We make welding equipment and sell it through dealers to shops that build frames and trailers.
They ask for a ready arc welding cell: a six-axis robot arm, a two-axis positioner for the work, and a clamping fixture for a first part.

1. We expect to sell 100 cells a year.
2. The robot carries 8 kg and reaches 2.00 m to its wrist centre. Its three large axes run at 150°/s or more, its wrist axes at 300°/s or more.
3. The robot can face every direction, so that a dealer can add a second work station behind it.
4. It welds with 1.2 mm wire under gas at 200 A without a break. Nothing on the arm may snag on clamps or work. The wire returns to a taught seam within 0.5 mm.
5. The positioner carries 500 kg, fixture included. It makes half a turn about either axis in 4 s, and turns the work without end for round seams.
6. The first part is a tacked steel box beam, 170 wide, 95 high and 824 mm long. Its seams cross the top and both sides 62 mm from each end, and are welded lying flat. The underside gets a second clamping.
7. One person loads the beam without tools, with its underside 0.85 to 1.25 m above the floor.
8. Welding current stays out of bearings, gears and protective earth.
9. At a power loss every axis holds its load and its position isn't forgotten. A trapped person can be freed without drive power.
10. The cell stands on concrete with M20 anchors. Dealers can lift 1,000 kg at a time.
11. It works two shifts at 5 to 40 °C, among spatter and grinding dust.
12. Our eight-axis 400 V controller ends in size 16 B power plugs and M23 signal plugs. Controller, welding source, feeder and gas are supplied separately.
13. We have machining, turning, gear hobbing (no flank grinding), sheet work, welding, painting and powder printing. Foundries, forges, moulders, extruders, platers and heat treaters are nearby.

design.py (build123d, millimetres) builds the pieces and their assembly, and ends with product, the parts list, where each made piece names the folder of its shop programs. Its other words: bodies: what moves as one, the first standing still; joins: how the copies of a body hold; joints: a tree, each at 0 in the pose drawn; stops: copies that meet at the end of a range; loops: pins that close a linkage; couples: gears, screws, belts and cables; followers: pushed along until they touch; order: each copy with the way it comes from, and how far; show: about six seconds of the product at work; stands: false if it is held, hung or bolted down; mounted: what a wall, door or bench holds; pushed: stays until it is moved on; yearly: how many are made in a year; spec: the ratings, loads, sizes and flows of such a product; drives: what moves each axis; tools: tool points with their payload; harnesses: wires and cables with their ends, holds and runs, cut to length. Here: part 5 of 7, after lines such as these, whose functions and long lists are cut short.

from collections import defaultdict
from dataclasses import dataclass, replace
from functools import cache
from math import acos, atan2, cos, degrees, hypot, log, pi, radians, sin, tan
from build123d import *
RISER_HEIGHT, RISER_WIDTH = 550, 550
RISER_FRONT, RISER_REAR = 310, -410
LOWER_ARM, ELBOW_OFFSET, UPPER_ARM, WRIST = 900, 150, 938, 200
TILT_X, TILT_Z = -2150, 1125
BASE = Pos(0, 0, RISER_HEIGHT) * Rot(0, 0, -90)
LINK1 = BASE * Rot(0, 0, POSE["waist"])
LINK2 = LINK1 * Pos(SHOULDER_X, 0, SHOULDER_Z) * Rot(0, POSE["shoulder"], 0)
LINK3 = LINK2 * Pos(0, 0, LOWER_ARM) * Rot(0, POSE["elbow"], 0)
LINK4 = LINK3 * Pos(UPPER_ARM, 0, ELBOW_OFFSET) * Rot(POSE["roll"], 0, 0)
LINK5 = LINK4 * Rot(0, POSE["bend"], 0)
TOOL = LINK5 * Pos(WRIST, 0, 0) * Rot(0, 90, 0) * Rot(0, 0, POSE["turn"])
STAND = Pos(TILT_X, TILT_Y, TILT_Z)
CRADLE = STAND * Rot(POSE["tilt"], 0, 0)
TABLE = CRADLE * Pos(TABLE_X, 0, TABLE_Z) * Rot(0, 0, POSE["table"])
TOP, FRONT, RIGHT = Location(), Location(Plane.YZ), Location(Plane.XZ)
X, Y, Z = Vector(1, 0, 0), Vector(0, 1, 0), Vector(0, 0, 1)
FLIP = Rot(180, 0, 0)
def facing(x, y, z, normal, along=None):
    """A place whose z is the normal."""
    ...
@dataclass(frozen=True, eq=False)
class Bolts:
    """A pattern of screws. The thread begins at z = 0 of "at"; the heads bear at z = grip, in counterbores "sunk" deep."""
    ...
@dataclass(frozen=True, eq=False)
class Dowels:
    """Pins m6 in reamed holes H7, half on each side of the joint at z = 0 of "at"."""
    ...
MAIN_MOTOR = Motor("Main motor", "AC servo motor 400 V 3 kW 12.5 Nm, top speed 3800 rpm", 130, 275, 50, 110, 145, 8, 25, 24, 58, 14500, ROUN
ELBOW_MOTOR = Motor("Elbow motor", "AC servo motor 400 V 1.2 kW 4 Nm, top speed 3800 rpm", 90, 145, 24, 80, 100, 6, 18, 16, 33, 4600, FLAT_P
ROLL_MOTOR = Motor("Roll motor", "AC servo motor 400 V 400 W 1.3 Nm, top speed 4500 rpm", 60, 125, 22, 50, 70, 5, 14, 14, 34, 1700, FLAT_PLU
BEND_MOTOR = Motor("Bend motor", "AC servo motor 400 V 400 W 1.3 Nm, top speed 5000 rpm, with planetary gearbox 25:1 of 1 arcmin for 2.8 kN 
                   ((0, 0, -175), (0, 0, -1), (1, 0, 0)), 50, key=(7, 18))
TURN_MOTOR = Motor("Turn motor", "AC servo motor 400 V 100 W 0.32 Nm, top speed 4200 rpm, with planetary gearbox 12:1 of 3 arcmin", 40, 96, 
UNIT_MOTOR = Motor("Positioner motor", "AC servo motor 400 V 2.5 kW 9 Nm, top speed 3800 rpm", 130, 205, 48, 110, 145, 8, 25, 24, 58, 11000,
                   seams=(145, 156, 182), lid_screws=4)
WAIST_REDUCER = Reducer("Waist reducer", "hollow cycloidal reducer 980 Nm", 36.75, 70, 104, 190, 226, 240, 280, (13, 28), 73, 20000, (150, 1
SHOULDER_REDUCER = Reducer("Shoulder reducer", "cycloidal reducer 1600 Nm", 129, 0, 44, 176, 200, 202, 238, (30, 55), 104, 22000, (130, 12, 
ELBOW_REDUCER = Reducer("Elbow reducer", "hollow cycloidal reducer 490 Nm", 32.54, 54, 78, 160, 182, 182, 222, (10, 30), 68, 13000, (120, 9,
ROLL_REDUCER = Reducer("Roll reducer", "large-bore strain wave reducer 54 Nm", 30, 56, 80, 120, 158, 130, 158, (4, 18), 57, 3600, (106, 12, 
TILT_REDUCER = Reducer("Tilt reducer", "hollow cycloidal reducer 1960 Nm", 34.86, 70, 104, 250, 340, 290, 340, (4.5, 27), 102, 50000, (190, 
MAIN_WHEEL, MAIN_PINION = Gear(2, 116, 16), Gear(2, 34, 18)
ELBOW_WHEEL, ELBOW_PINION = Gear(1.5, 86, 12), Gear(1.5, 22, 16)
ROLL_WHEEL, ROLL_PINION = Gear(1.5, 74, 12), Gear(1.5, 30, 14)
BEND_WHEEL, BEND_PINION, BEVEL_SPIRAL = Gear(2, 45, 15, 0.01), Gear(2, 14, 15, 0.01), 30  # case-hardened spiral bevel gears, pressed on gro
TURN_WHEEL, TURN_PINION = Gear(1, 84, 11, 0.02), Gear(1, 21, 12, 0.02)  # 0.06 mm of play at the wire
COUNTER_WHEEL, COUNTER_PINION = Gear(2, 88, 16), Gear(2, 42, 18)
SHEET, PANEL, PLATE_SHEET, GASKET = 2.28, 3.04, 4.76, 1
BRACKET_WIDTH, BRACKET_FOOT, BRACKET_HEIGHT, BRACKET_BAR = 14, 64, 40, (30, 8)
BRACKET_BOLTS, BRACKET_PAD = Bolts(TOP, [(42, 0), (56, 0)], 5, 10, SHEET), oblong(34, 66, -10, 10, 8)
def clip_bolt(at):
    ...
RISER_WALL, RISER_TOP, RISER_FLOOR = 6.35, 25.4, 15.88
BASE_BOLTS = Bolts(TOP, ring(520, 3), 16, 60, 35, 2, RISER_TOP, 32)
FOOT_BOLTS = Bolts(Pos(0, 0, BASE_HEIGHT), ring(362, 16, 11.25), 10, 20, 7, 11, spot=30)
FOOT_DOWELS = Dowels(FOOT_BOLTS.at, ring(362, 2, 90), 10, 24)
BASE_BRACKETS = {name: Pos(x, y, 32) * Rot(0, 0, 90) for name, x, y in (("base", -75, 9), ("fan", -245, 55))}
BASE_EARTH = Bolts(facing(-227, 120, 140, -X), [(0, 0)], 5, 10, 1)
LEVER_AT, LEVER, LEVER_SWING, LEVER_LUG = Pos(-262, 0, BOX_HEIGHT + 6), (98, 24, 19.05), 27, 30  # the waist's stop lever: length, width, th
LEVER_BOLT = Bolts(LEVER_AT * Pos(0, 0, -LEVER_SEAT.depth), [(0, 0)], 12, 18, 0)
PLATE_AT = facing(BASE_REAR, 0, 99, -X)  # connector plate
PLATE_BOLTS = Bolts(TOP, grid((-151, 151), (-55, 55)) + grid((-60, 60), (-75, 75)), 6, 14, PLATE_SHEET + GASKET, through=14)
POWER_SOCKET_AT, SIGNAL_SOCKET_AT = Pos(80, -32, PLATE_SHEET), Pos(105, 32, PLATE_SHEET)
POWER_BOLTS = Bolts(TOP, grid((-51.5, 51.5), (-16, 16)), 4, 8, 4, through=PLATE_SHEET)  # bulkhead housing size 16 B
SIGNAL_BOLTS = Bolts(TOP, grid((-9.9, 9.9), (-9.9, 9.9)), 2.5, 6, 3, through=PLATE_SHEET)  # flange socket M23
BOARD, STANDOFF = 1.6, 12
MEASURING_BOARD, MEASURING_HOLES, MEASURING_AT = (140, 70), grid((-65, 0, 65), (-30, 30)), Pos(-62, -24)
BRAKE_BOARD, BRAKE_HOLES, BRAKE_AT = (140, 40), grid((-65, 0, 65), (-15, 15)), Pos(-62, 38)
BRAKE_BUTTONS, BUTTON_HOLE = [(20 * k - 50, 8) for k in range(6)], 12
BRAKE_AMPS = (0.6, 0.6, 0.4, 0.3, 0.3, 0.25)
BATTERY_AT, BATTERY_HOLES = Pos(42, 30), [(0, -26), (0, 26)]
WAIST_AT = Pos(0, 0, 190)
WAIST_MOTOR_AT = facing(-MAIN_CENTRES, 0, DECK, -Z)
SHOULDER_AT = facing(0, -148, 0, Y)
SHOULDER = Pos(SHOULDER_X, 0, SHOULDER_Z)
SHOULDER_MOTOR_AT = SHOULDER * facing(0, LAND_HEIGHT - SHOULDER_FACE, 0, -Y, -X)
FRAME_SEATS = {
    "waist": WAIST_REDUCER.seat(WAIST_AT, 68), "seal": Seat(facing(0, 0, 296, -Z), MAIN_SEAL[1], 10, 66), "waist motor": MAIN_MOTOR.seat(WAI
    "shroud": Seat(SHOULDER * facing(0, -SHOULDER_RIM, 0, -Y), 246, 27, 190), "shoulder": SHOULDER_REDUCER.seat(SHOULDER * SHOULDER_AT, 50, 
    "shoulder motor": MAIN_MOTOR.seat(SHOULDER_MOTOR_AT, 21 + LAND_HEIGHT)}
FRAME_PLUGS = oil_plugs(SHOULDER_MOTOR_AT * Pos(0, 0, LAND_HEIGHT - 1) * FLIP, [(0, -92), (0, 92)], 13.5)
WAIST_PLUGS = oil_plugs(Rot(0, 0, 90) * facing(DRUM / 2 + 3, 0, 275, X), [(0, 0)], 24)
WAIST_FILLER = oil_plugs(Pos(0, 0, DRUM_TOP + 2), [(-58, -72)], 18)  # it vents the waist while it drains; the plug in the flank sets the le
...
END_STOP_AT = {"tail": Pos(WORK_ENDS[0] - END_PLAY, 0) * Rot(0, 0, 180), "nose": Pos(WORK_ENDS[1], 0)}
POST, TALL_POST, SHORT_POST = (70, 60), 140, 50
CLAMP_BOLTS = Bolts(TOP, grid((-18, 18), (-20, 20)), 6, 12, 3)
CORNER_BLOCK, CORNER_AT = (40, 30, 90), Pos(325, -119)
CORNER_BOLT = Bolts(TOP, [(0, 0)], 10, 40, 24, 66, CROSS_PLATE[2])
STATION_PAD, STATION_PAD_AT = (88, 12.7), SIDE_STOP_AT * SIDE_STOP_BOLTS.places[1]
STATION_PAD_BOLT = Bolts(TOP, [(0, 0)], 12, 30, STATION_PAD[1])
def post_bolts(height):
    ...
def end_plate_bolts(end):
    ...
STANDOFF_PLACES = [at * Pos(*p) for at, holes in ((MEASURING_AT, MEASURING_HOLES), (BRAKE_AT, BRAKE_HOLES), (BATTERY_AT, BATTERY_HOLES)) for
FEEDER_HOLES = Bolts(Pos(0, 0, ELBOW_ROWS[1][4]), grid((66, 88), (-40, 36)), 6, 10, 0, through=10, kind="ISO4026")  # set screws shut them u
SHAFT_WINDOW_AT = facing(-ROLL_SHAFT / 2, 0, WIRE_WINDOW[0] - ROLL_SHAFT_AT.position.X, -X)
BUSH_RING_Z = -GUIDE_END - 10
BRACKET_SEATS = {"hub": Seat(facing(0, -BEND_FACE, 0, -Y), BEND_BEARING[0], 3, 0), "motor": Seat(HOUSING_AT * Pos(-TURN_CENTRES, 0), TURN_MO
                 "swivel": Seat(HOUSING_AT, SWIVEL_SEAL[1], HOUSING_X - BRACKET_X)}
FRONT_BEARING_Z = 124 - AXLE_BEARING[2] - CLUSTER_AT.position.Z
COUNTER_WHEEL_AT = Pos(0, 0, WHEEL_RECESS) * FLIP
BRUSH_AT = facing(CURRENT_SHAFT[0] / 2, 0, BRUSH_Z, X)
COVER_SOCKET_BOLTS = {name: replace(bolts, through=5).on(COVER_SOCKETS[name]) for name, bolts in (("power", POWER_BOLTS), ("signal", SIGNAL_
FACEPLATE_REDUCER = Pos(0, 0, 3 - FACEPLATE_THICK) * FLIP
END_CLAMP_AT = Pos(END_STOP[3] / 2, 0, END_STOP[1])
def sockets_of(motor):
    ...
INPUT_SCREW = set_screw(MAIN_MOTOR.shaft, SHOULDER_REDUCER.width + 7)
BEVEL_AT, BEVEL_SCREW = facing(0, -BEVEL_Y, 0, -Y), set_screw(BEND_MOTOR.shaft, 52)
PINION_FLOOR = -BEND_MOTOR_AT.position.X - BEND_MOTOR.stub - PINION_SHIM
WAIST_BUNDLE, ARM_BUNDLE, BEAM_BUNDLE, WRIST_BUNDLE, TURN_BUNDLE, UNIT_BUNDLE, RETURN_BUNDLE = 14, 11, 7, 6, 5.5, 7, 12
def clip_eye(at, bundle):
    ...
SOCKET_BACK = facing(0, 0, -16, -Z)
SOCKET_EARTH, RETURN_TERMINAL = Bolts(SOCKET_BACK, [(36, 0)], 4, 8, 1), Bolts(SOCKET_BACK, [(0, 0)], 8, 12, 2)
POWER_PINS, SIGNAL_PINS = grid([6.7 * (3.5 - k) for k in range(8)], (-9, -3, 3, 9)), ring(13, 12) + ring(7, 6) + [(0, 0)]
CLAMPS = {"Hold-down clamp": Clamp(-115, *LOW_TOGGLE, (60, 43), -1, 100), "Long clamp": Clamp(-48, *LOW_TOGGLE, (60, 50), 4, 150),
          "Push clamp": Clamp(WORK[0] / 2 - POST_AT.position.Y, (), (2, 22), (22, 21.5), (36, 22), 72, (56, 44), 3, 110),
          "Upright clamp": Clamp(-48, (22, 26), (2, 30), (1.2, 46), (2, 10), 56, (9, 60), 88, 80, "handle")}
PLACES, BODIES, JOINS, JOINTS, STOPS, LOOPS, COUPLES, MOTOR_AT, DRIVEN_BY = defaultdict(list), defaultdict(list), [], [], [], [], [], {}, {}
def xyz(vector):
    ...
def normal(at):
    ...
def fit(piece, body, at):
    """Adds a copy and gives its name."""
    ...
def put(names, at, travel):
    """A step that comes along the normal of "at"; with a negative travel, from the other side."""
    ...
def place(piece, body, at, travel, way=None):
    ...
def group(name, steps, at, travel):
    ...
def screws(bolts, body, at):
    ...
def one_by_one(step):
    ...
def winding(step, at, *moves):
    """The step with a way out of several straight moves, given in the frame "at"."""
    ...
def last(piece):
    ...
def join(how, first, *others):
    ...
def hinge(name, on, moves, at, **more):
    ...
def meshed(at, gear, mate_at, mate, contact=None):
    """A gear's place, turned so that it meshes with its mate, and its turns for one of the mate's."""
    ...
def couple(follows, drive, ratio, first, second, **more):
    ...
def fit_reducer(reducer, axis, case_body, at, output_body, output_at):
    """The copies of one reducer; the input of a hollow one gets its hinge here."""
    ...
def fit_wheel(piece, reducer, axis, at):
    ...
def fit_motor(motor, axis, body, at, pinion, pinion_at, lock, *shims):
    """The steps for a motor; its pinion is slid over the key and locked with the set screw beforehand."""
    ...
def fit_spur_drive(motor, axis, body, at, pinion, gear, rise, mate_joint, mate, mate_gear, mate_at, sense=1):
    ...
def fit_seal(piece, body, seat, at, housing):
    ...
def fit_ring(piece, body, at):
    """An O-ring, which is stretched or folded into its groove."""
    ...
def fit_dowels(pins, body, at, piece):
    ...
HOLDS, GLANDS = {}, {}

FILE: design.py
def fit_bracket(hold, body, at):
    steps = [place("Cable bracket", body, at, 20), screws(BRACKET_BOLTS, body, at)]
    HOLDS[hold] = (last("Cable bracket"), at)
    return steps


def fit_clip(hold, piece, bundle, body, at):
    steps = [place(piece, body, at, 30), screws(clip_bolt(TOP), body, at)]
    HOLDS[hold] = (last(piece), clip_eye(at, bundle))
    return steps


def bolted(piece, bolts, body, at, travel=40):
    return [place(piece, body, at, travel), screws(bolts, body, at)]


def fit_gland_cover(axis, body, at, bolts):
    """A cover on its gasket, with a gland that is still bare."""
    under, top = at * Pos(0, 0, bolts.grip - PANEL), at * Pos(0, 0, bolts.grip)
    cover = [place(f"{axis.title()} cover", body, under, 30), place("Cable gland", body, top, 30), place("Gland nut", body, under, -20)]
    GLANDS[axis] = (last("Cable gland"), body, top * Pos(0, 0, 17))
    return [place(f"{axis.title()} gasket", body, at, 30), *group(f"{axis} cover", cover, at, 40), screws(bolts, body, at)]


def fit_insert(piece, axis):
    """The harness's plugs pass the bare gland; the slit insert closes round it afterwards."""
    gland, body, at = GLANDS[axis]
    step = place(piece, body, at, 30)
    HOLDS[axis] = (last(piece), at)
    join("press", last(piece), gland)
    return step


def riser_steps():
    floor = BASE * Pos(0, 0, -RISER_HEIGHT)
    steps = [place("Riser floor", "ground", floor, 50)]
    steps += [place("Riser side", "ground", floor * RIGHT * Pos(0, 0, z), way) for z, way in ((RISER_WIDTH / 2 - RISER_WALL, 50), (-RISER_WIDTH / 2, -50))]
    steps += [place("Riser wall", "ground", floor * FRONT * Pos(0, 0, z), way) for z, way in ((RISER_FRONT - RISER_WALL, 50), (RISER_REAR, -50))]
    steps += [place("Riser top", "ground", BASE, 60), put([fit("Guide sleeve", "ground", BASE * at) for at in BASE_BOLTS.places[1:]], BASE, 30)]
    for wall in ("Riser wall-1", "Riser wall-2", "Riser floor-1", "Riser top-1"):  # MAG welds
        join("weld", wall, "Riser side-1", "Riser side-2")
    for plate_name in ("Riser floor-1", "Riser top-1"):
        join("weld", plate_name, "Riser wall-1", "Riser wall-2")
    return steps + [place("Base", "ground", BASE, 60), screws(BASE_BOLTS, "ground", BASE)] + [step for name, at in BASE_BRACKETS.items() for step in fit_bracket(name, "ground", BASE * at)]


def waist_steps():
    at = LINK1 * WAIST_AT
    reducer = fit_reducer(WAIST_REDUCER, "waist", "frame", at, "ground", BASE * WAIST_AT)
    steps = [place("Frame", "frame", LINK1, 50), fit_seal("Main seal", "frame", FRAME_SEATS["seal"], LINK1, "Frame-1"),
             *group("waist reducer", [put(reducer, at, 50), *fit_wheel("Main wheel", WAIST_REDUCER, "waist", at)], at, -120), screws(WAIST_REDUCER.case_bolts, "frame", at),
             place("Waist tube", "ground", BASE * WAIST_AT, -140), place("Gearbox foot", "ground", BASE, -40), screws(WAIST_REDUCER.output_bolts, "ground", BASE * WAIST_AT)]
    hinge("waist", "ground", "frame", at * Pos(0, 0, 16))
    hose = LINK1 * HOSE_BRACKET_AT
    steps = [fit_dowels(FOOT_DOWELS, "ground", BASE, "Base-1"), *group("waist", steps, BASE, 80), *one_by_one(screws(FOOT_BOLTS, "ground", BASE)),
             place("Stop lever", "stop lever", BASE * LEVER_AT, -140, BASE * FRONT), place("Shoulder screw", "ground", BASE * LEVER_BOLT.at, 45),
             place("Stop pin", "frame", LINK1 * STOP_PIN_AT, 90, LINK1 * FRONT), screws(STOP_PIN_BOLT, "frame", LINK1 * STOP_PIN_AT),
             *fit_spur_drive(MAIN_MOTOR, "waist", "frame", LINK1 * WAIST_MOTOR_AT, "Main pinion", MAIN_PINION, 39, "waist gear", "Main wheel-1", MAIN_WHEEL, at),
             *[screws(plugs, "frame", LINK1) for plugs in (WAIST_PLUGS, WAIST_FILLER, FRAME_PLUGS)], screws(WAIST_DRAIN, "ground", BASE),
             *fit_gland_cover("waist", "frame", LINK1 * WAIST_COVER_AT, WAIST_COVER_BOLTS),
             *fit_clip("deck", "Arm clip", ARM_BUNDLE, "frame", LINK1 * FRAME_CLIP), *[step for spot in DAMPERS for step in bolted("Shoulder damper", replace(DAMPER_BOLTS, sunk=DAMPER[2]), "frame", LINK1 * spot)],
             *bolted("Hose bracket", HOSE_BRACKET_BOLTS, "frame", hose), *bolted("Hose ring", HOSE_RING_BOLTS, "frame", hose * HOSE_RING_AT),
             put([fit("Blanking plug", "frame", hose * spot) for spot in (HOSE_RING_AT * Pos(0, 0, 12), HOSE_PLUG_AT)], hose * HOSE_RING_AT, 30)]
    join("press", "Blanking plug-1", "Hose ring-1")
    join("press", "Blanking plug-2", "Hose bracket-1")
    hinge("stop lever", "ground", "stop lever", BASE * LEVER_AT * Pos(0, 0, LEVER[2] / 2), range=[-LEVER_SWING, LEVER_SWING])
    STOPS.extend({"joint": "stop lever", "at": end, "between": ["Stop lever-1", "Base-1"]} for end in (-LEVER_SWING, LEVER_SWING))
    return steps


def shoulder_steps():
    at, motor_at = LINK1 * SHOULDER * SHOULDER_AT, LINK1 * SHOULDER_MOTOR_AT
    reducer = fit_reducer(SHOULDER_REDUCER, "shoulder", "frame", at, "lower arm", LINK2 * SHOULDER_AT)
    hinge("shoulder", "frame", "lower arm", at * Pos(0, 0, 22))
    couple("shoulder rotor", "shoulder", SHOULDER_REDUCER.ratio, "Shoulder reducer input-1", reducer[1], unit=True)
    return [put(reducer, at, -130), screws(SHOULDER_REDUCER.case_bolts, "frame", at), *fit_motor(MAIN_MOTOR, "shoulder", "frame", motor_at, "Shoulder reducer input", at, INPUT_SCREW),
            place("Lower arm", "lower arm", LINK2, -90, at), screws(SHOULDER_REDUCER.output_bolts, "lower arm", LINK2 * SHOULDER_AT),
            *fit_clip("arm", "Arm clip", ARM_BUNDLE, "lower arm", LINK2 * ARM_CLIP), fit_terminal("arm earth", ARM_EARTH, "lower arm", LINK2),
            *fit_gland_cover("shoulder", "lower arm", LINK2 * SHOULDER_COVER_AT, SHOULDER_COVER_BOLTS)]


def elbow_steps():
    at, arm_at, roll_at = LINK3 * ELBOW_AT, LINK2 * ELBOW * ELBOW_AT, LINK3 * ROLL_AT
    reducer = fit_reducer(ELBOW_REDUCER, "elbow", "elbow", at, "lower arm", arm_at)
    hinge("elbow", "lower arm", "elbow", at * Pos(0, 0, 16))
    elbow = [place("Elbow housing", "elbow", LINK3, 50), fit_seal("Elbow seal", "elbow", ELBOW_SEATS["seal"], LINK3, "Elbow housing-1"),
             *group("elbow reducer", [put(reducer, at, 50), *fit_wheel("Elbow wheel", ELBOW_REDUCER, "elbow", at)], at, -90), screws(ELBOW_REDUCER.case_bolts, "elbow", at),
             place("Elbow tube", "lower arm", arm_at, -120), screws(ELBOW_PLUGS, "elbow", LINK3), *fit_bracket("elbow", "elbow", LINK3 * ELBOW_BRACKET),
             *fit_spur_drive(ELBOW_MOTOR, "elbow", "elbow", LINK3 * ELBOW_MOTOR_AT, "Elbow pinion", ELBOW_PINION, ELBOW_MOTOR.stub - ELBOW_PINION.width, "elbow gear", "Elbow wheel-1", ELBOW_WHEEL, at)]
    shaft_at, rear, bay = LINK4 * ROLL_SHAFT_AT, LINK3 * GUIDE_SEAT.at, LINK4 * facing(BAY_X, 0, 0, X)
    reducer = fit_reducer(ROLL_REDUCER, "roll", "elbow", roll_at, "upper arm", shaft_at * FLIP)
    hinge("roll", "elbow", "upper arm", roll_at * Pos(0, 0, 11) * FLIP)
    roll = [place("Roll housing", "elbow", LINK3, 50), place("Roll tube", "elbow", LINK3 * ROLL_SEATS["tube"].at * FLIP, -160),
            *group("roll reducer", [put(reducer, roll_at, 50), *fit_wheel("Roll wheel", ROLL_REDUCER, "roll", roll_at)], roll_at, -110), screws(ROLL_REDUCER.case_bolts, "elbow", roll_at),
            screws(ROLL_PLUGS, "elbow", LINK3),
            *fit_spur_drive(ROLL_MOTOR, "roll", "elbow", LINK3 * ROLL_MOTOR_AT, "Roll pinion", ROLL_PINION, 22, "roll gear", "Roll wheel-1", ROLL_WHEEL, roll_at),
            *[step for spot in ELBOW_BUFFERS for step in bolted("Buffer", BUFFER_BOLT, "elbow", LINK3 * spot)]]
    join("press", "Roll tube-1", "Roll housing-1")
    shaft = [place("Roll shaft", "upper arm", shaft_at, 40), fit_seal("Roll seal", "upper arm", ROLL_SEAL_SEAT, shaft_at, "Roll shaft-1"),
             place("Roll shaft strip", "upper arm", shaft_at, -20),
             *group("guide bush", [place("Guide bush", "upper arm", bay, 30), fit_ring("Bush O-ring", "upper arm", bay * Pos(0, 0, BUSH_RING_Z))], bay, 40)]
    guide = [place("Guide cap", "elbow", rear, 30), fit_ring("Cap O-ring", "elbow", rear), place("Guide tube", "elbow", rear, -30), place("Torch gland", "elbow", rear * Pos(0, 0, GUIDE_CAP_FLANGE), 30)]
    HOLDS["torch"] = ("Torch gland-1", rear * Pos(0, 0, GUIDE_CAP_FLANGE + 15))
    join("glue", "Roll shaft-1", "Roll shaft strip-1", "Window liner-1", "Guide bush-1")  # the strip is self-adhesive, the others lie in epoxy
    join("glue", "Guide cap-1", "Guide tube-1")  # epoxy
    return [*group("elbow", elbow, at, 80), screws(ELBOW_REDUCER.output_bolts, "lower arm", arm_at),
            fit_dowels(ROLL_DOWELS, "elbow", LINK3, "Elbow housing-1"), *group("roll", roll, roll_at, -120), screws(ROLL_BOLTS, "elbow", LINK3),
            *group("roll shaft", shaft, shaft_at, 40), screws(ROLL_REDUCER.output_bolts, "upper arm", shaft_at * FLIP), place("Window liner", "upper arm", shaft_at * SHAFT_WINDOW_AT, 45),
            place("Upper arm", "upper arm", LINK4, 130, shaft_at), screws(ARM_RING, "upper arm", shaft_at),
            *group("cable guide", guide, rear, 360), screws(GUIDE_CAP_BOLTS, "elbow", rear), screws(FEEDER_HOLES, "elbow", LINK3),
            *fit_clip("beam 1", "Beam clip", BEAM_BUNDLE, "upper arm", LINK4 * BEAM_CLIPS[0]), *fit_clip("beam 2", "Wrist clip", WRIST_BUNDLE, "upper arm", LINK4 * BEAM_CLIPS[1])]


def wrist_steps():
    """Both gear rooms are packed with grease for life; sealed bearings, a plug, grommets and the swivel seal shut them."""
    fixed, moving, housing = LINK4 * BEND_AT, LINK5 * BEND_AT, LINK5 * HOUSING_AT
    hinge("bend", "upper arm", "wrist", fixed * Pos(0, 0, 7))
    hinge("turn", "wrist", "flange", TOOL * Pos(0, 0, -17))
    pair = lambda z: [fit("Spindle bearing outer", "wrist", TOOL * Pos(0, 0, z)), fit("Spindle bearing inner", "flange", TOOL * Pos(0, 0, z))]
    spindle = [place("Spindle housing", "wrist", housing, 50), put(pair(-22), TOOL, 30), put(pair(-50), TOOL, -50), place("Spindle", "flange", TOOL, 70),
               place("Spindle shim", "flange", TOOL * Pos(0, 0, SPINDLE_END - SPINDLE_SHIM), -40), place("Turn wheel", "flange", TOOL * TURN_WHEEL_AT, -40), screws(TURN_WHEEL_BOLTS, "flange", TOOL)]
    join("press", "Spindle-1", "Spindle bearing inner-1", "Spindle bearing inner-2")
    join("press", "Spindle housing-1", "Spindle bearing outer-1", "Spindle bearing outer-2")
    join("press", "Bend hub-1", "Bend bearing inner-1", "Bevel wheel-1")
    join("press", "Bend motor output-1", "Bevel pinion-1")  # the pinion is warmed, and slides on
    contact = (LINK4 * Pos(-BEND_WHEEL.radius, -BEVEL_Y - BEND_PINION.radius, 0)).position
    pinion_at, ratio = meshed(LINK4 * facing(0, -BEVEL_Y, 0, -X), BEND_PINION, LINK5 * BEVEL_AT, BEND_WHEEL, contact)
    couple("bend pinion", "bend", ratio, "Bevel pinion-1", "Bevel wheel-1")
    bearing = [fit("Bend bearing outer", "upper arm", fixed), fit("Bend bearing inner", "wrist", moving)]
    HOLDS["cap"] = ("Wire grommet-1", LINK4 * WIRE_HOLE_AT * Pos(0, 0, 4))
    HOLDS["wrist"] = ("Wire grommet-2", LINK5 * facing(0, -BRACKET_FLOOR - 4, 0, Y))
    steps = [place("Bend housing", "upper arm", LINK4, 50), winding(place("Wire grommet", "upper arm", HOLDS["cap"][1], 10), LINK4, (-10, 0, 0), (0, 20, -20), (-100, 0, 0)),
             put(bearing, fixed, 60), screws(BEND_OUTER_BOLTS, "upper arm", fixed), place("Bearing plug", "upper arm", fixed * BEARING_PLUG_AT, 20),
             # The pinion goes in first: spiral teeth slide into mesh only along the wheel's axis
             *fit_motor(BEND_MOTOR, "bend", "upper arm", LINK4 * BEND_MOTOR_AT, "Bevel pinion", pinion_at, BEVEL_SCREW, place("Pinion shim", "bend pinion", pinion_at * Pos(0, 0, PINION_FLOOR), -20)),
             place("Bend hub", "wrist", moving, -80), place("Wheel shim", "wrist", moving * Pos(0, 0, -BEVEL_SEAT), -50), place("Bevel wheel", "wrist", LINK5 * BEVEL_AT, 50),
             screws(BEVEL_BOLTS, "wrist", moving), place("Wrist bracket", "wrist", LINK5, 60, moving), screws(BEND_INNER_BOLTS, "wrist", moving),
             place("Wire grommet", "wrist", HOLDS["wrist"][1], 30), fit_seal("Swivel seal", "wrist", BRACKET_SEATS["swivel"], LINK5, "Wrist bracket-1"),
             place("Wire cup", "upper arm", LINK4 * BEND_SEATS["cup"].at, 80),
             *fit_spur_drive(TURN_MOTOR, "turn", "wrist", LINK5 * TURN_MOTOR_AT, "Turn pinion", TURN_PINION, 15, "turn", "Turn wheel-1", TURN_WHEEL, TOOL * TURN_WHEEL_AT),
             fit_dowels(HOUSING_DOWELS, "wrist", housing, "Wrist bracket-1"), *group("spindle", spindle, TOOL, 50), screws(HOUSING_BOLTS, "wrist", housing)]
    join("press", "Bend housing-1", "Wire grommet-1", "Wire cup-1")
    join("press", "Wire grommet-2", "Wrist bracket-1")
    join("press", "Bearing plug-1", "Bend bearing outer-1")
    return [fit_dowels(BEAM_DOWELS, "upper arm", LINK4, "Upper arm-1"), *group("wrist", steps, LINK4 * FRONT, 110), *one_by_one(screws(BEAM_BOLTS, "upper arm", LINK4))]


PLATE = BASE * PLATE_AT * Pos(0, 0, GASKET)
BEHIND_PLATE = Pos(0, 0, PLATE_SHEET - STANDOFF)


def fit_sealed(piece, body, at, *moves):
    """A cover with its self-adhesive foam strip."""
    steps = [place(piece, body, at, 30), place(f"{piece} strip", body, at, 60, at * RIGHT)]
    join("glue", last(piece), last(f"{piece} strip"))
    bench, step = group(piece.lower(), steps, at, 30)
    return [bench, winding(step, at, *moves)]

def cover_steps():
    standoffs = [fit("Standoff", "ground", PLATE * at * Pos(0, 0, PLATE_SHEET) * FLIP) for at in STANDOFF_PLACES]
    join("press", "Connector plate-1", *standoffs)  # self-clinching, drawn without their heads
    board_screws = Bolts(BEHIND_PLATE * FLIP, [(at.position.X, -at.position.Y) for at in STANDOFF_PLACES], 3, 6, BOARD)
    caps = [fit("Button cap", "ground", PLATE * BRAKE_AT * Pos(*p, PLATE_SHEET)) for p in BRAKE_BUTTONS]
    join("press", "Connector plate-1", *caps)
    join("glue", "Connector plate-1", "Release sign-1")  # self-adhesive
    panel = [place("Connector plate", "ground", PLATE, 30), put(standoffs, PLATE, 20), put(caps, PLATE, 20),
             place("Release sign", "ground", PLATE * MEASURING_AT * Pos(0, 0, PLATE_SHEET), 30),
             place("Measuring board", "ground", PLATE * MEASURING_AT * BEHIND_PLATE * FLIP, 30),
             place("Brake board", "ground", PLATE * BRAKE_AT * BEHIND_PLATE * Pos(0, 0, -BOARD), -30), place("Battery pack", "ground", PLATE * BATTERY_AT * BEHIND_PLATE * FLIP, 30),
             screws(board_screws, "ground", PLATE), *bolted("Power socket", POWER_BOLTS, "ground", PLATE * POWER_SOCKET_AT),
             *bolted("Signal socket", SIGNAL_BOLTS, "ground", PLATE * SIGNAL_SOCKET_AT), fit_terminal("socket earth", SOCKET_EARTH, "ground", PLATE * POWER_SOCKET_AT)]
    elbow, rear, side = LINK2 * ELBOW_COVER_AT, LINK3 * Pos(-GASKET, 0, 0), LINK4 * Pos(0, -GASKET, 0)
    return [fit_terminal("base earth", BASE_EARTH, "ground", BASE),
            place("Plate gasket", "ground", BASE * PLATE_AT, 30), *group("connector plate", panel, PLATE, 80), screws(PLATE_BOLTS, "ground", BASE * PLATE_AT),
            fit_insert("Waist insert", "waist"), fit_insert("Gland insert", "shoulder"),
            place("Elbow gasket", "lower arm", elbow, 30), place("Elbow cover", "lower arm", elbow * Pos(0, 0, GASKET), 40), screws(ELBOW_COVER_BOLTS, "lower arm", elbow),
            place("Duct cover", "elbow", LINK3, -70), screws(DUCT_BOLTS, "elbow", LINK3),  # it lies in flange sealant, which is not drawn
            place("Rear gasket", "elbow", rear * FRONT * Pos(0, 0, COVER_X), -170), *fit_sealed("Rear cover", "elbow", rear, (0, 2, 0), (-170, 0, 0)), screws(REAR_COVER_BOLTS, "elbow", rear),
            place("Side gasket", "upper arm", LINK4 * SIDE_COVER_BOLTS.at, 60), place("Side cover", "upper arm", side, 60, side * RIGHT), screws(SIDE_COVER_BOLTS, "upper arm", side),
            *bolted("Bend cap", CAP_BOLTS, "upper arm", LINK4 * BEND_SEATS["gear"].at),  # it lies in flange sealant, which is not drawn
            *fit_sealed("Wrist cover", "wrist", LINK5, (-1.5, 1.5, 0), (0, 60, 0)), screws(WRIST_COVER_BOLTS, "wrist", LINK5)]


def torch_steps():
    keeper = LINK5 * KEEPER_AT
    swivel = [put([fit("Swivel body", "wrist", keeper), fit("Swivel shaft", "flange", TOOL), fit("Swivel O-ring", "flange", TOOL)], keeper, -200), screws(SWIVEL_BOLTS, "wrist", keeper)]
    root = TOOL * Pos(0, 0, NECK_START)
    slid = lambda piece, at: {"put": [fit(piece, "flange", at)], "along": "Torch neck-1"}
    neck = [place("Torch neck", "flange", root, 30), place("Neck collar", "flange", TOOL, -40), fit_dowels(NECK_PIN, "flange", root, "Torch neck-1"),
            slid("Neck nut", TOOL), slid("Nut sleeve", TOOL), slid("Neck sleeve", root), slid("Neck liner", root),
            place("Nozzle insulator", "flange", TORCH_END, 60), *[place(piece, "flange", TORCH_END, 90) for piece in ("Gas diffuser", "Contact tip", "Gas nozzle")]]
    join("solder", "Neck collar-1", "Torch neck-1")  # tin-silver solder, which leaves the drawn tube hard
    join("glue", "Nut sleeve-1", "Neck nut-1")  # epoxy
    return [*bolted("Keeper plate", KEEPER_BOLTS, "wrist", keeper, 20), *swivel, fit_dowels(Dowels(TOP, [ADAPTER_PIN], 5, 16), "flange", TOOL, "Spindle-1"),
            place("Torch adapter", "flange", TOOL, 100), *one_by_one(screws(ADAPTER_BOLTS, "flange", TOOL)), place("Torch mount", "flange", TOOL, 100), *one_by_one(screws(MOUNT_BOLTS, "flange", TOOL)),
            *[screws(Bolts(at * Pos(0, 0, -6), [(0, 0)], 6, 12, 0, 6, kind="ISO4026"), "flange", TOOL) for at in MOUNT_SCREWS], *group("neck", neck, TOOL, 32)]


def column_steps():
    floor = STAND * Pos(0, 0, -TILT_Z)
    foot = floor * Pos(0, 0, FOOT_PLATE)
    sides = ((COLUMN_HALF - COLUMN_WALL, 50), (-COLUMN_HALF, -50))
    steps = [place("Foot plate", "ground", floor, 50)]
    steps += [place("Column wall", "ground", foot * FRONT * Pos(0, 0, x), 50, foot) for x in (-COLUMN_WALL, -COLUMN_LENGTH)]
    steps += [place(piece, "ground", foot * RIGHT * Pos(0, 0, y), way) for piece in ("Column side", "Gusset") for y, way in sides]
    walls = ["Column wall-1", "Column wall-2", "Column side-1", "Column side-2"]
    join("weld", "Foot plate-1", *walls, "Gusset-1", "Gusset-2")  # MAG welds
    join("weld", "Column top-1", *walls)
    for k in (1, 2):
        join("weld", f"Column side-{k}", *walls[:2], f"Gusset-{k}")
    return steps + [place("Column top", "ground", STAND * Pos(0, 0, HOUSING_FLOOR), 50)]


TERMINALS, BRUSH_LEADS = {}, {}


def fit_terminal(name, bolts, body, at):
    step = screws(bolts, body, at)
    TERMINALS[name] = (step["put"][0], at * bolts.places[0], bolts.m)
    return step


def under_heads(piece, bolts, body, at, below=0):
    return put([fit(f"{piece} M{bolts.m}", body, spot * Pos(0, 0, bolts.under_washers.grip - below)) for spot in bolts.on(at).places], at * bolts.at, bolts.length)


def washered_screws(bolts, body, at):
    return [under_heads("Washer", bolts, body, at), screws(bolts, body, at)]


def insulated_screws(bolts, body, at):
    return [under_heads("Insulating bush", bolts, body, at, INSULATION), *washered_screws(bolts, body, at)]


def current_shaft_steps(body, at, *linings):
    """Linings are (piece, the piece that it is glued to, travel)."""
    steps = [place("Current shaft", body, at, 30), place("Shaft collar", body, at, -30)]
    join("press", last("Shaft collar"), last("Current shaft"))  # shrunk on against the ground shoulder
    for piece, carrier, travel in (("Collar washer", "Shaft collar", 320), *linings):
        steps.append(place(piece, body, at, travel))
        join("glue", last(piece), last(carrier))  # epoxy, which also keeps the oil in
    return group(f"{body} shaft", steps, at, -320)


def collector_steps(axis, body, at):
    holder = at * Pos(0, 0, INSULATION)
    spring_at = holder * BRUSH_AT * Pos(0, 0, BRUSH[1])
    steps = [place("Brush holder", body, holder, 30), place("Brush spring", body, spring_at, -60), place("Brush", body, holder * BRUSH_AT, -40), screws(BRUSH_KEY, body, holder)]
    BRUSH_LEADS[axis] = (last("Brush"), "lead", spring_at)
    return [place("Holder pad", body, at, 70), *group(f"{axis} collector", steps, at, 80), *insulated_screws(HOLDER_BOLTS, body, at)]


def tilt_steps():
    at, lid, shaft_at = STAND * TILT_AT, STAND * LID_AT, CRADLE * TILT_AT * Rot(0, 0, 90)
    axle = lid * AXLE_AT
    ways = {"hub": [(25, 0, 0), (0, 0, 150), (100, 0, 0)], "knee": [(60, 0, 0), (0, 0, -30), (550, 0, 0)], "hatch": [(0, 0, 20), (90, 0, 0), (0, 0, -120)]}  # by which the clips come in
    reducer = fit_reducer(TILT_REDUCER, "tilt", "ground", at, "cradle", CRADLE * TILT_AT)
    hinge("tilt", "ground", "cradle", at * Pos(0, 0, 22) * FLIP)
    gearing = group("tilt reducer", [put(reducer, at, 50), *fit_wheel("Main wheel", TILT_REDUCER, "tilt", at)], at, -130)
    cluster, ratio = meshed(axle * CLUSTER_AT, COUNTER_PINION, at, MAIN_WHEEL)
    hinge("countershaft", "ground", "countershaft", cluster * Pos(0, 0, 6))
    couple("countershaft", "tilt gear", ratio, "Counter pinion-1", last("Main wheel"))
    pair = lambda z: [fit("Axle bearing outer", "countershaft", cluster * Pos(0, 0, z)), fit("Axle bearing inner", "ground", cluster * Pos(0, 0, z))]
    gears = [place("Counter pinion", "countershaft", cluster, 30), put(pair(0), cluster, -30), put(pair(FRONT_BEARING_Z), cluster, 40),
             place("Counter wheel", "countershaft", cluster * COUNTER_WHEEL_AT, 30), screws(CLUSTER_BOLTS, "countershaft", cluster)]
    join("press", "Counter pinion-1", "Axle bearing outer-1", "Axle bearing outer-2")
    back = [place("Tilt lid", "ground", lid, 30), fit_seal("Shaft bush", "ground", LID_SEATS["bush"], lid, "Tilt lid-1"),
            fit_seal("Main seal", "ground", LID_SEATS["seal"], lid, "Tilt lid-1"), *bolted("Counter axle", AXLE_BOLT, "ground", axle),
            *group("countershaft", gears, axle, 130), place("Axle washer", "ground", axle * AXLE_END_BOLT.at, 30), screws(AXLE_END_BOLT, "ground", axle)]
    return [place("Tilt housing", "ground", STAND, 40), *washered_screws(TILT_FOOT_BOLTS, "ground", STAND),
            *gearing, screws(TILT_REDUCER.case_bolts, "ground", at), screws(TILT_PLUGS, "ground", STAND),
            screws(TILT_FILLER, "ground", STAND), place("Breather", "ground", STAND * TILT_BREATHER.at, 20),
            fit_dowels(LID_DOWELS, "ground", lid, "Tilt housing-1"), *group("tilt lid", back, lid, -160), screws(LID_BOLTS, "ground", lid),  # lid and axle foot lie in flange sealant, which is not drawn
            *fit_spur_drive(UNIT_MOTOR, "tilt", "ground", lid * TILT_MOTOR_AT, "Main pinion", MAIN_PINION, 39, "countershaft", "Counter wheel-1", COUNTER_WHEEL, cluster * COUNTER_WHEEL_AT, -1),
            *current_shaft_steps("cradle", shaft_at, ("Collar cup", "Shaft collar", -30), ("Shaft liner", "Current shaft", -330)),
            *collector_steps("tilt", "ground", lid * TILT_HOLDER_AT), *fit_bracket("lid", "ground", lid * LID_BRACKET),
            place("Collar O-ring", "cradle", shaft_at, -30), place("Cradle", "cradle", CRADLE, -40, at),
            *washered_screws(TILT_REDUCER.output_bolts, "cradle", CRADLE * TILT_AT), fit_terminal("shaft", SHAFT_TERMINAL, "cradle", shaft_at),
            *fit_bracket("cradle", "cradle", CRADLE * CRADLE_BRACKET), winding(fit_terminal("cradle earth", CRADLE_EARTH, "cradle", CRADLE), CRADLE, (60, 0, 0), (0, 0, 140), (100, 0, 0)),
            *[winding(step, CRADLE, *ways[name]) for name, spot in CRADLE_CLIPS.items() for step in fit_clip(name, "Return clip", RETURN_BUNDLE, "cradle", CRADLE * spot)]]


def table_steps():
    at, output_at, lid = CRADLE * TABLE_AT, TABLE * FACEPLATE_REDUCER, STAND * LID_AT
    reducer = fit_reducer(WAIST_REDUCER, "table", "cradle", at, "table", output_at)
    hinge("table", "cradle", "table", at * Pos(0, 0, 16) * FLIP)
    join("press", "Cover grommet-1", "Tilt cover-1")
    join("glue", "Tilt cover-1", "Release sign-2")  # self-adhesive
    HOLDS["cover"] = ("Cover grommet-1", lid * COVER_GROMMET * Pos(0, 0, -2.5))
    sockets = [step for name in COVER_SOCKETS for step in (place(f"{name.title()} socket", "ground", lid * COVER_SOCKETS[name], 40), screws(COVER_SOCKET_BOLTS[name], "ground", lid))]
    cover = [place("Tilt cover", "ground", lid, -50), place("Release sign", "ground", lid * COVER_SIGN, 40), *sockets, place("Cover grommet", "ground", lid * COVER_GROMMET, 20), fit_terminal("return", RETURN_TERMINAL, "ground", lid * COVER_SOCKETS["return"]),
             fit_terminal("cover earth", SOCKET_EARTH, "ground", lid * COVER_SOCKETS["power"])]
    washers = [place("Spherical washer", "cradle", CRADLE * spot * Pos(0, 0, CRADLE_BOLTS.grip), 20) for spot in CRADLE_BOLTS.places]
    heads = one_by_one(screws(replace(CRADLE_BOLTS, grip=CRADLE_BOLTS.grip + SPHERICAL_WASHER[2]), "cradle", CRADLE))
    by_hatch = [winding(step, CRADLE, (-75, 0, 0), (0, -spot.position.Y / 2, 0), (0, 0, -180)) for steps in (washers, heads) for step, spot in zip(steps, CRADLE_BOLTS.places)]
    return [fit_dowels(CRADLE_DOWELS, "cradle", CRADLE, "Cradle-1"), place("Table housing", "cradle", CRADLE, 60, CRADLE * FRONT),
            *by_hatch, screws(TABLE_PLUGS, "cradle", CRADLE),
            fit_seal("Shaft bush", "cradle", TABLE_SEATS["bush"], CRADLE, "Table housing-1"), fit_seal("Main seal", "cradle", TABLE_SEATS["seal"], CRADLE, "Table housing-1"),
            *group("table reducer", [put(reducer, at, 50), *fit_wheel("Main wheel", WAIST_REDUCER, "table", at)], at, -110), screws(WAIST_REDUCER.case_bolts, "cradle", at),
            *fit_spur_drive(UNIT_MOTOR, "table", "cradle", CRADLE * TABLE_MOTOR_AT, "Main pinion", MAIN_PINION, 39, "table gear", last("Main wheel"), MAIN_WHEEL, at),
            *[step for name, spot in TABLE_CLIPS.items() for step in fit_clip(name, "Return clip", RETURN_BUNDLE, "cradle", CRADLE * spot)],
            *fit_bracket("table", "cradle", CRADLE * TABLE_BRACKET), place("Table lid", "cradle", CRADLE * TABLE_LID_BOLTS.at, 90), screws(TABLE_LID_BOLTS, "cradle", CRADLE),
            place("Faceplate insulator", "table", output_at, -40), *current_shaft_steps("table", output_at), place("Faceplate", "table", TABLE, 40),
            *insulated_screws(FACEPLATE_BOLTS, "table", output_at), screws(COLLAR_BOLTS, "table", output_at), *collector_steps("table", "cradle", CRADLE * TABLE_HOLDER_AT),
            *bolted("Table cover", TABLE_COVER_BOLTS, "cradle", CRADLE * TABLE_UNDER, 130), *bolted("Cradle cover", CRADLE_COVER_BOLTS, "cradle", CRADLE * CRADLE_COVER_AT),
            *bolted("Cradle hatch", HATCH_BOLTS, "cradle", CRADLE * HATCH_AT), fit_terminal("lid earth", LID_EARTH, "ground", lid), *group("tilt cover", cover, lid, -220), screws(TILT_COVER_BOLTS, "ground", lid)]


def fit_clamp(kind, at):
    clamp, name = CLAMPS[kind], f"{kind.lower()} {len(PLACES[f'{kind} base']) + 1}"
    body = {"base": "table", "arm": f"{name} arm", "link": f"{name} link", "handle": f"{name} handle", "grip": f"{name} handle"}
    names = {part: fit(f"{kind} {part}", body[part], at) for part in body}
    crank, coupler = body[clamp.crank], body["handle" if clamp.crank == "link" else "link"]
    pin = lambda point: at * facing(point[0], 0, point[1], Y)
    lock = [names[clamp.crank], names["base"]]
    hinge(name, "table", crank, pin(clamp.fulcrum), range=[0, clamp.swing], holds_by=lock)
    hinge(f"{name} knee", crank, coupler, pin(clamp.knee))
    if clamp.pivot:
        hinge(f"{name} arm", "table", body["arm"], pin(clamp.pivot))
    else:
        hinge(f"{name} arm", "table", body["arm"], at * facing(-22, 0, clamp.heel[1], X), type="slide")
    LOOPS.append({"between": [coupler, body["arm"]], "at": xyz(pin(clamp.heel).position), "axis": xyz(normal(pin(clamp.heel)))})
    STOPS.extend({"joint": name, "at": end, "between": lock} for end in (0, clamp.swing))
    return [put(list(names.values()), at, 90), screws(CLAMP_BOLTS, "table", at)]


def fixture_steps():
    deck, rails = TABLE * Pos(0, 0, DECK_Z), TABLE * Pos(0, 0, RAIL_TOP)
    station = lambda k: deck * Pos(STATIONS[k], 0)
    steps = [place("Fixture plate", "table", TABLE, 30)]
    for k, y in enumerate((-RAIL_Y, RAIL_Y), 1):
        at = TABLE * Pos(0, y, FIXTURE_PLATE[2])
        rail = [place("Rail", "table", at, 30)] + [place("Rail cap", "table", at * FRONT * Pos(0, 0, x), way) for x, way in ((RAIL_ENDS[0], -30), (RAIL_ENDS[1] - RAIL_CAP, 30))]
        join("weld", f"Rail-{k}", f"Rail cap-{2 * k - 1}", f"Rail cap-{2 * k}")
        steps += [fit_dowels(RAIL_DOWELS, "table", at, "Fixture plate-1"), *group(f"rail {k}", rail, at, 30), screws(RAIL_BOLTS, "table", at)]
    steps = [fit_dowels(FIXTURE_DOWELS, "table", TABLE, "Faceplate-1"), *group("fixture frame", steps, TABLE, 40), screws(FIXTURE_BOLTS, "table", TABLE)]
    for k, x in enumerate(STATIONS):
        steps += [*bolted("Cross plate", CROSS_BOLTS, "table", rails * Pos(x, 0)), fit_dowels(CROSS_DOWELS, "table", rails * Pos(x, 0), last("Cross plate")) | {"travel": 35}]
        if k in REST_STATIONS:
            steps.append(fit_dowels(SIDE_STOP_DOWELS, "table", station(k) * SIDE_STOP_AT, last("Cross plate")))
    for end in END_PLATES:
        steps += bolted(f"{end.title()} plate", end_plate_bolts(end), "table", rails)
    steps += [fit_dowels(NOSE_DOWELS, "table", rails, "Nose plate-1") | {"travel": 35}, fit_dowels(END_STOP_DOWELS, "table", deck * END_STOP_AT["nose"], "Nose plate-1")]
    steps += [step for at in END_STOP_AT.values() for step in bolted("End stop", END_STOP_BOLTS, "table", deck * at)]
    steps += bolted("Corner block", CORNER_BOLT, "table", deck * CORNER_AT)
    for piece, bolts, at, stations in (("Rest block", REST_BOLTS, TOP, REST_STATIONS), ("Side stop", SIDE_STOP_BOLTS, SIDE_STOP_AT, REST_STATIONS),
                                       ("Tall post", post_bolts(TALL_POST), POST_AT, (1, 2)), ("Short post", post_bolts(SHORT_POST), POST_AT, (0, 4)),
                                       ("Station pad", STATION_PAD_BOLT, STATION_PAD_AT, (1, 3))):
        steps += [step for k in stations for step in bolted(piece, bolts, "table", station(k) * at)]
    steps.append(place("Work beam", "table", TABLE * Pos(0, 0, WORK_TOP), 110))
    steps += [step for k in (1, 2) for step in fit_clamp("Hold-down clamp", station(k) * POST_AT * Pos(0, 0, TALL_POST))]
    steps += [step for k in (0, 4) for step in fit_clamp("Push clamp", station(k) * POST_AT * Pos(0, 0, SHORT_POST))]
    return steps + fit_clamp("Long clamp", deck * END_STOP_AT["tail"] * END_CLAMP_AT) + fit_clamp("Upright clamp", deck * END_STOP_AT["nose"] * END_CLAMP_AT)


ORDER = [step for steps in (riser_steps, waist_steps, shoulder_steps, elbow_steps, wrist_steps, cover_steps, column_steps, tilt_steps, table_steps, fixture_steps, torch_steps) for step in steps()]


# ---------------------------------------------------------------- wiring
# The controller stands in a cabinet of its own; all its cables end at the sockets on the robot's base and on the tilt cover.
# Rails:     400 V three-phase from one inverter in the controller for each of the eight motors, by the power sockets (amps: see CORES)
#            24 V, 2.5 A brake lift and 24 V brake release, by the power socket to the brake board; 24 V, 1.2 A brake lift for the positioner
#            24 V, 0.3 A by the signal socket to the measuring board, which makes 5 and 3.3 V; without it the 3.6 V battery runs processor and exciter, which count on
#            welding current, 200 A without end: torch cable, swivel, neck and tip; back by work, table, two brushes and the return socket
# Earth:     a wire to each motor, and one each to the robot's base and lower arm and to the positioner's tilt lid and cradle
#            the weld return (fixture, faceplate, current shafts, brushes) is insulated from all of these
# Torch:     feeder, welding source and gas are the user's, and meet the torch cable's open end behind the elbow
# Resolvers: a screened twisted pair for each winding, in plugs of their own; axes 1 to 6 to the measuring board, and from there by RS-422
#            the positioner's by its signal socket to the controller's own battery-backed measuring board
# Stop:      the emergency stop on pendant and cabinet opens the controller's two motor contactors and the brake lift, so every spring brake shuts
# Release:   with the main switch off, the battery release box takes the place of the controller's power plug, and frees one brake at a time; the box is neither drawn nor in the list of pieces yet

# By axis: size and amps of the phases, size of the brake wires
CORES = {"waist": ("AWG18", 7, "AWG22"), "shoulder": ("AWG18", 7, "AWG22"), "elbow": ("AWG20", 3, "AWG26"), "roll": ("AWG24", 1.1, "AWG26"), "bend": ("AWG24", 1.1, "AWG26"),
         "turn": ("AWG24", 0.4, "AWG26"), "tilt": ("AWG18", 6, "AWG22"), "table": ("AWG18", 6, "AWG22")}
ROBOT_AXES, POSITIONER_AXES = list(CORES)[:6], list(CORES)[6:]
PHASES = (("U", "black"), ("V", "brown"), ("W", "grey"), ("PE", "green-yellow"))
WINDINGS = ((("EXC+", "red"), ("EXC-", "white")), (("SIN{}", "yellow"), ("MID", "blue")), (("COS{}", "green"), ("MID", "violet")))
EARTH_WIRE = "AWG18 PTFE flex 600 V green-yellow"
WELD_AMPS = 200


def via(frame, *points):
    return [xyz((frame * Pos(*p)).position) for p in points]


def end_at(copy, by, at, **more):
    return {"on": copy, "by": by, "at": xyz(at.position), "out": xyz(normal(at)), "row": xyz(Plane(at).x_dir), **more}


def motor_ends(axes):
    return {axis + use: end_at(copy, plug, at * mouth, fitted_in_place=True, keyed="numbered sleeves") for axis, (motor, copy, at) in MOTOR_AT.items() if axis in axes
            for use, (plug, mouth) in zip(("", " resolver"), sockets_of(motor))}


def contacts(copy, by, at, pins):
    """Wires that end in the contacts at a socket's back."""
    places = [at * SOCKET_BACK * Pos(*pin) for pin in pins]
    middle = [sum(axis) / len(pins) for axis in zip(*pins)]
    return end_at(copy, by, at * SOCKET_BACK * Pos(*middle), pins={str(k): xyz(spot.position) for k, spot in enumerate(places, 1)})


def lug(name, frame, out):
    copy, at, m = TERMINALS[name]
    return {"on": copy, "by": f"ring M{m}", "at": xyz(at.position), "out": xyz(((frame * Pos(*out)).position - frame.position).normalized()), "row": xyz(normal(at))}


def tie(name, bundle, bar=0):
    """A tie round a cable bracket's upright, or round one arm of its cross bar."""
    copy, at = HOLDS[name]
    at *= facing(-bundle / 2, 11 * bar, BRACKET_HEIGHT - 4, Y) if bar else Pos(-bundle / 2, 0, 22)
    return {"tie": copy, "at": xyz(at.position), "along": xyz(normal(at))}


def gripped(*names, **more):
    return {f"{name} hold": {"by": HOLDS[name][0], "at": xyz(HOLDS[name][1].position), "along": xyz(normal(HOLDS[name][1])), **more} for name in names}


def motor_wires(k, axis, brake, first):
    """Phases, earth and brake of a harness's k-th motor; the brake's wires begin at pin "first" of the end "brake"."""
    phase, amps, fine = CORES[axis]
    wires = [[f"{net}{k + 1}", f"power.{4 * k + n}", f"{axis}.{n}", f"{phase} PTFE flex 600 V {colour}", amps * (net != "PE")] for n, (net, colour) in enumerate(PHASES, 1)]
    return wires + [[net, f"{brake}.{first + n}", f"{axis}.{5 + n}", f"{fine} PTFE flex 600 V {colour}", BRAKE_AMPS[k]] for n, (net, colour) in enumerate(((f"BRAKE{k + 1}", "orange"), ("GND", "black")))]


def resolver_pairs(k, start, end, start_pin=1, end_pin=1):
    """The three pairs of the k-th resolver; each screen has a pin, and is grounded at the measuring end only."""
    return [{"kind": "2x0.08 screened twisted-pair torsion robot cable", "d": 2, "from": start, "to": end,
             "cores": [[net.format(k + 1), str(start_pin + 3 * n + m), str(end_pin + 3 * n + m), colour, 0.03] for m, (net, colour) in enumerate((*pair, ("GND", "screen")))]}
            for n, pair in enumerate(WINDINGS)]


def jumper(name, after, first, second, way, wires, **more):
    """A harness of one run, wired pin to pin."""
    return {"name": name, "after": after, "ends": {"a": first, "b": second}, "runs": [{"via": ["a", *way, "b"], **more}],
            "wires": [[net, f"a.{pin}", f"b.{pin}", size, amps] for pin, (net, size, amps) in enumerate(wires, 1)]}


def sleeved(*way, cover="braid"):
    return {"via": list(way), "cover": cover}


def to_motor(hold, axis, lengths, power_way=(), resolver_way=()):
    return [sleeved(hold, lengths[0], *power_way, axis, cover="sleeve"), sleeved(hold, lengths[1], *resolver_way, f"{axis} resolver")]


ROBOT_POWER, ROBOT_SIGNAL, LID_FRAME = PLATE * POWER_SOCKET_AT, PLATE * SIGNAL_SOCKET_AT, STAND * LID_AT
LINK_CORES = (("+24V", "red"), ("GND", "black"), ("TX+", "white"), ("TX-", "brown"), ("RX-", "green"), ("RX+", "yellow"))
WRIST_PLUGS = {"wrist": ("Mini-Fit 2x6", LINK4 * facing(-472, -66, -12, X)), "wrist resolvers": ("Micro-Fit 2x9", LINK4 * facing(-472, -64, 21, X))}
ROBOT_WIRES = [wire for k, axis in enumerate(ROBOT_AXES) for wire in motor_wires(k, axis, "brakes", 2 * k + 1)]
WRIST_WIRES = list(enumerate(ROBOT_WIRES[-12:], 1))
# The turn motor's wires take the bend axis's travel in a flat coil, which winds and unwinds in the wire cup: its radius at each eighth of a turn
COIL_RADII = (35, 33, 31, 29, 27, 25, 23, 22, 20, 17, 10)
WRIST_COIL = [(r * sin(k * pi / 4), -144, r * cos(k * pi / 4)) for k, r in enumerate(COIL_RADII)]


def wrist_plugs(turn, mate, **more):
    """Halves of the two plug pairs under the side cover, at which the wrist parts from the arm."""
    return {name: end_at("Upper arm-1", plug, at * turn, after="@wrist", mates=f"{mate}.{name}", **more) | {"row": xyz(normal(LINK4))} for name, (plug, at) in WRIST_PLUGS.items()}


HARNESSES = [
    {"name": "Robot", "after": "Wrist clip-1",

     "ends": {"power": contacts("Power socket-1", "ferrule", ROBOT_POWER, POWER_PINS[:25]), "brakes": {"board": "Brake board-1", "ref": "J2"}, **motor_ends(ROBOT_AXES[:4]),
              **{f"resolver {k}": {"board": "Measuring board-1", "ref": f"J{k}", "keyed": "numbered sleeves and staggered lengths"} for k in range(1, 7)},
              "arm earth": lug("arm earth", LINK2, (-0.3, -0.7, -1)), **wrist_plugs(FLIP, "Wrist", fitted_in_place=True)},
     "holds": {"fan tie": tie("fan", ARM_BUNDLE, -1), "base tie": tie("base", WAIST_BUNDLE, -1), "elbow tie": tie("elbow", ARM_BUNDLE),
               "roll tie": {"tie": "Guide tube-1", "at": via(LINK3, (100, -4, ELBOW_OFFSET - 16))[0], "along": xyz(normal(LINK3 * FRONT))},
               **gripped("waist", "deck", "shoulder", "arm", "beam 1")},
     "runs": [sleeved("power", 370, "base tie"), sleeved("fan tie", 185, "base tie"), {"via": ["brakes", 235, "fan tie"], "cover": "ties"},
              *[{"via": [f"resolver {k}", length, "fan tie"], "cover": "ties"} for k, length in enumerate((265, 255, 245, 235, 215, 205), 1)],
              sleeved("base tie", 338, *via(BASE, (-30, 2, 80), (-3, 0, 140), (0, 0, 290)), "waist hold", cover="sleeve"),
              *to_motor("waist hold", "waist", (145, 115), via(LINK1, (14, 0, 425)), via(LINK1, (0, 0, 400))),
              *to_motor("waist hold", "shoulder", (220, 175), via(LINK1, (-5, 30, 405), (-20, 85, 440)), via(LINK1, (3, 22, 410), (3, 60, 440))),
              sleeved("waist hold", 180, *via(LINK1, (-12, -16, 385), (-14, -48, 365), (-4, -70, 326)), "deck hold", cover="sleeve"),
              sleeved("deck hold", 455, *via(LINK1, (0, -230, 322), (50, -320, 362), (125, -320, 425), (150, -275, 445)), "shoulder hold", cover="sleeve"),
              sleeved("shoulder hold", 845, *via(LINK2, (0, -205, 4), (0, -190, 45), (0, -187, 130), (0, -165, 450)), "arm hold", cover="sleeve"),
              ["arm hold", 125, "arm earth"],
              ["arm hold", 256, *via(LINK2, (0, -162, 840), (0, -140, 886), (0, -108, LOWER_ARM - 4), (0, -70, LOWER_ARM - 3)), "elbow tie"],
              *to_motor("elbow tie", "elbow", (225, 205), via(LINK3, (-8, 50, 25), (-35, 75, 90), (-78, 75, 95)), via(LINK3, (-8, 50, 25), (-32, 75, 85), (-65, 75, 88))),
              *to_motor("elbow tie", "roll", (135, 145), via(LINK3, (-8, 38, 25), (-12, 39, 60)), via(LINK3, (-8, 38, 25), (-14, 39, 75))),
              sleeved("elbow tie", 240, *via(LINK3, (20, 35, 5), (44, 0, 35), (52, -6, 95), (68, -5, 127)), "roll tie"),
              sleeved("roll tie", 360, *via(LINK3, (150, -12, ELBOW_OFFSET - 12), (220, -17, ELBOW_OFFSET)), *via(LINK4, (-648, -18, 0), (-619, -40, 0), (-592, -74, 3)), "beam 1 hold", cover="sleeve"),
              ["beam 1 hold", 70, "wrist"], ["beam 1 hold", 75, "wrist resolvers"]],
     "wires": ROBOT_WIRES[:-12] + [[net, start, f"wrist.{pin}", *rest] for pin, (net, start, _, *rest) in WRIST_WIRES] + [["PE", "power.25", "arm earth.1", EARTH_WIRE]],
     "cables": [pair for k, axis in enumerate(ROBOT_AXES[:4]) for pair in resolver_pairs(k, f"resolver {k + 1}", f"{axis} resolver")]
     + resolver_pairs(4, "resolver 5", "wrist resolvers") + resolver_pairs(5, "resolver 6", "wrist resolvers", end_pin=10)},
    {"name": "Wrist", "after": "@spindle",
     "ends": {**wrist_plugs(TOP, "Robot"), **motor_ends(ROBOT_AXES[4:])},
     "holds": {**gripped("cap", "wrist"), **gripped("beam 2", after="@wrist"),
               "motor hold": {"by": "tape", "on": "Bend motor case-1", "at": via(LINK4, (-205, -BEVEL_Y, (BEND_MOTOR.across + TURN_BUNDLE + 1) / 2))[0], "along": xyz(normal(LINK4 * FRONT))}},
     "runs": [["wrist", 70, "beam 2 hold"], ["wrist resolvers", 70, "beam 2 hold"],
              *to_motor("beam 2 hold", "bend", (170, 170), via(LINK4, (-340, -78, -8), (-285, -110, -8)), via(LINK4, (-340, -78, 5), (-285, -110, 7))),
              sleeved("beam 2 hold", 215, *via(LINK4, (-340, -76, 15), (-255, -108, 34)), "motor hold"), sleeved("motor hold", 152, *via(LINK4, (-130, -128, 36)), "cap hold"),
              sleeved("cap hold", 315, *via(LINK4, *WRIST_COIL, (0, -126, 0)), "wrist hold"), ["wrist hold", 36, "turn"], ["wrist hold", 37, "turn resolver"]],
     "wires": [[net, f"wrist.{pin}", end, *rest] for pin, (net, _, end, *rest) in WRIST_WIRES],
     "cables": resolver_pairs(4, "wrist resolvers", "bend resolver") + resolver_pairs(5, "wrist resolvers", "turn resolver", start_pin=10)},
    jumper("Brake supply", "Signal socket-1", contacts("Power socket-1", "ferrule", ROBOT_POWER, POWER_PINS[-3:]), {"board": "Brake board-1", "ref": "J1"}, [120],
           [(net, f"AWG22 {colour}", sum(BRAKE_AMPS)) for net, colour in (("+24V", "red"), ("LIFT", "orange"), ("GND", "black"))]),
    jumper("Earth lead", TERMINALS["socket earth"][0], lug("socket earth", BASE, (1, 1, 0)), lug("base earth", BASE, (0, -1, 0)) | {"after": "Plate gasket-1"},
           [190, *via(BASE, (-335, 138, 142), (-290, 110, 150), (-250, 80, 142))], [("PE", "2.5 mm2 green-yellow", 0)]),
    jumper("Positioner earth", TERMINALS["cover earth"][0], lug("cover earth", LID_FRAME, (-1, 1, 1)), lug("lid earth", LID_FRAME, (0, 1, -1)) | {"after": TERMINALS["lid earth"][0]},
           [225, *via(LID_FRAME, (100, 30, -110), (100, 70, -50))], [("PE", "2.5 mm2 green-yellow", 0)]),
    jumper("Serial link", "Signal socket-1", contacts("Signal socket-1", "solder", ROBOT_SIGNAL, SIGNAL_PINS[:6]), {"board": "Measuring board-1", "ref": "J7"}, [270],
           [(net, f"AWG26 {colour}", 0.3) for net, colour in LINK_CORES], cover="twisted"),
    jumper("Battery lead", "Signal socket-1", end_at("Battery pack-1", "lead", PLACES["Battery pack"][0] * Pos(0, 10, 20)), {"board": "Measuring board-1", "ref": "J8"}, [70],
           [("BAT", "AWG26 red", 0.01), ("GND", "AWG26 black", 0.01)]),
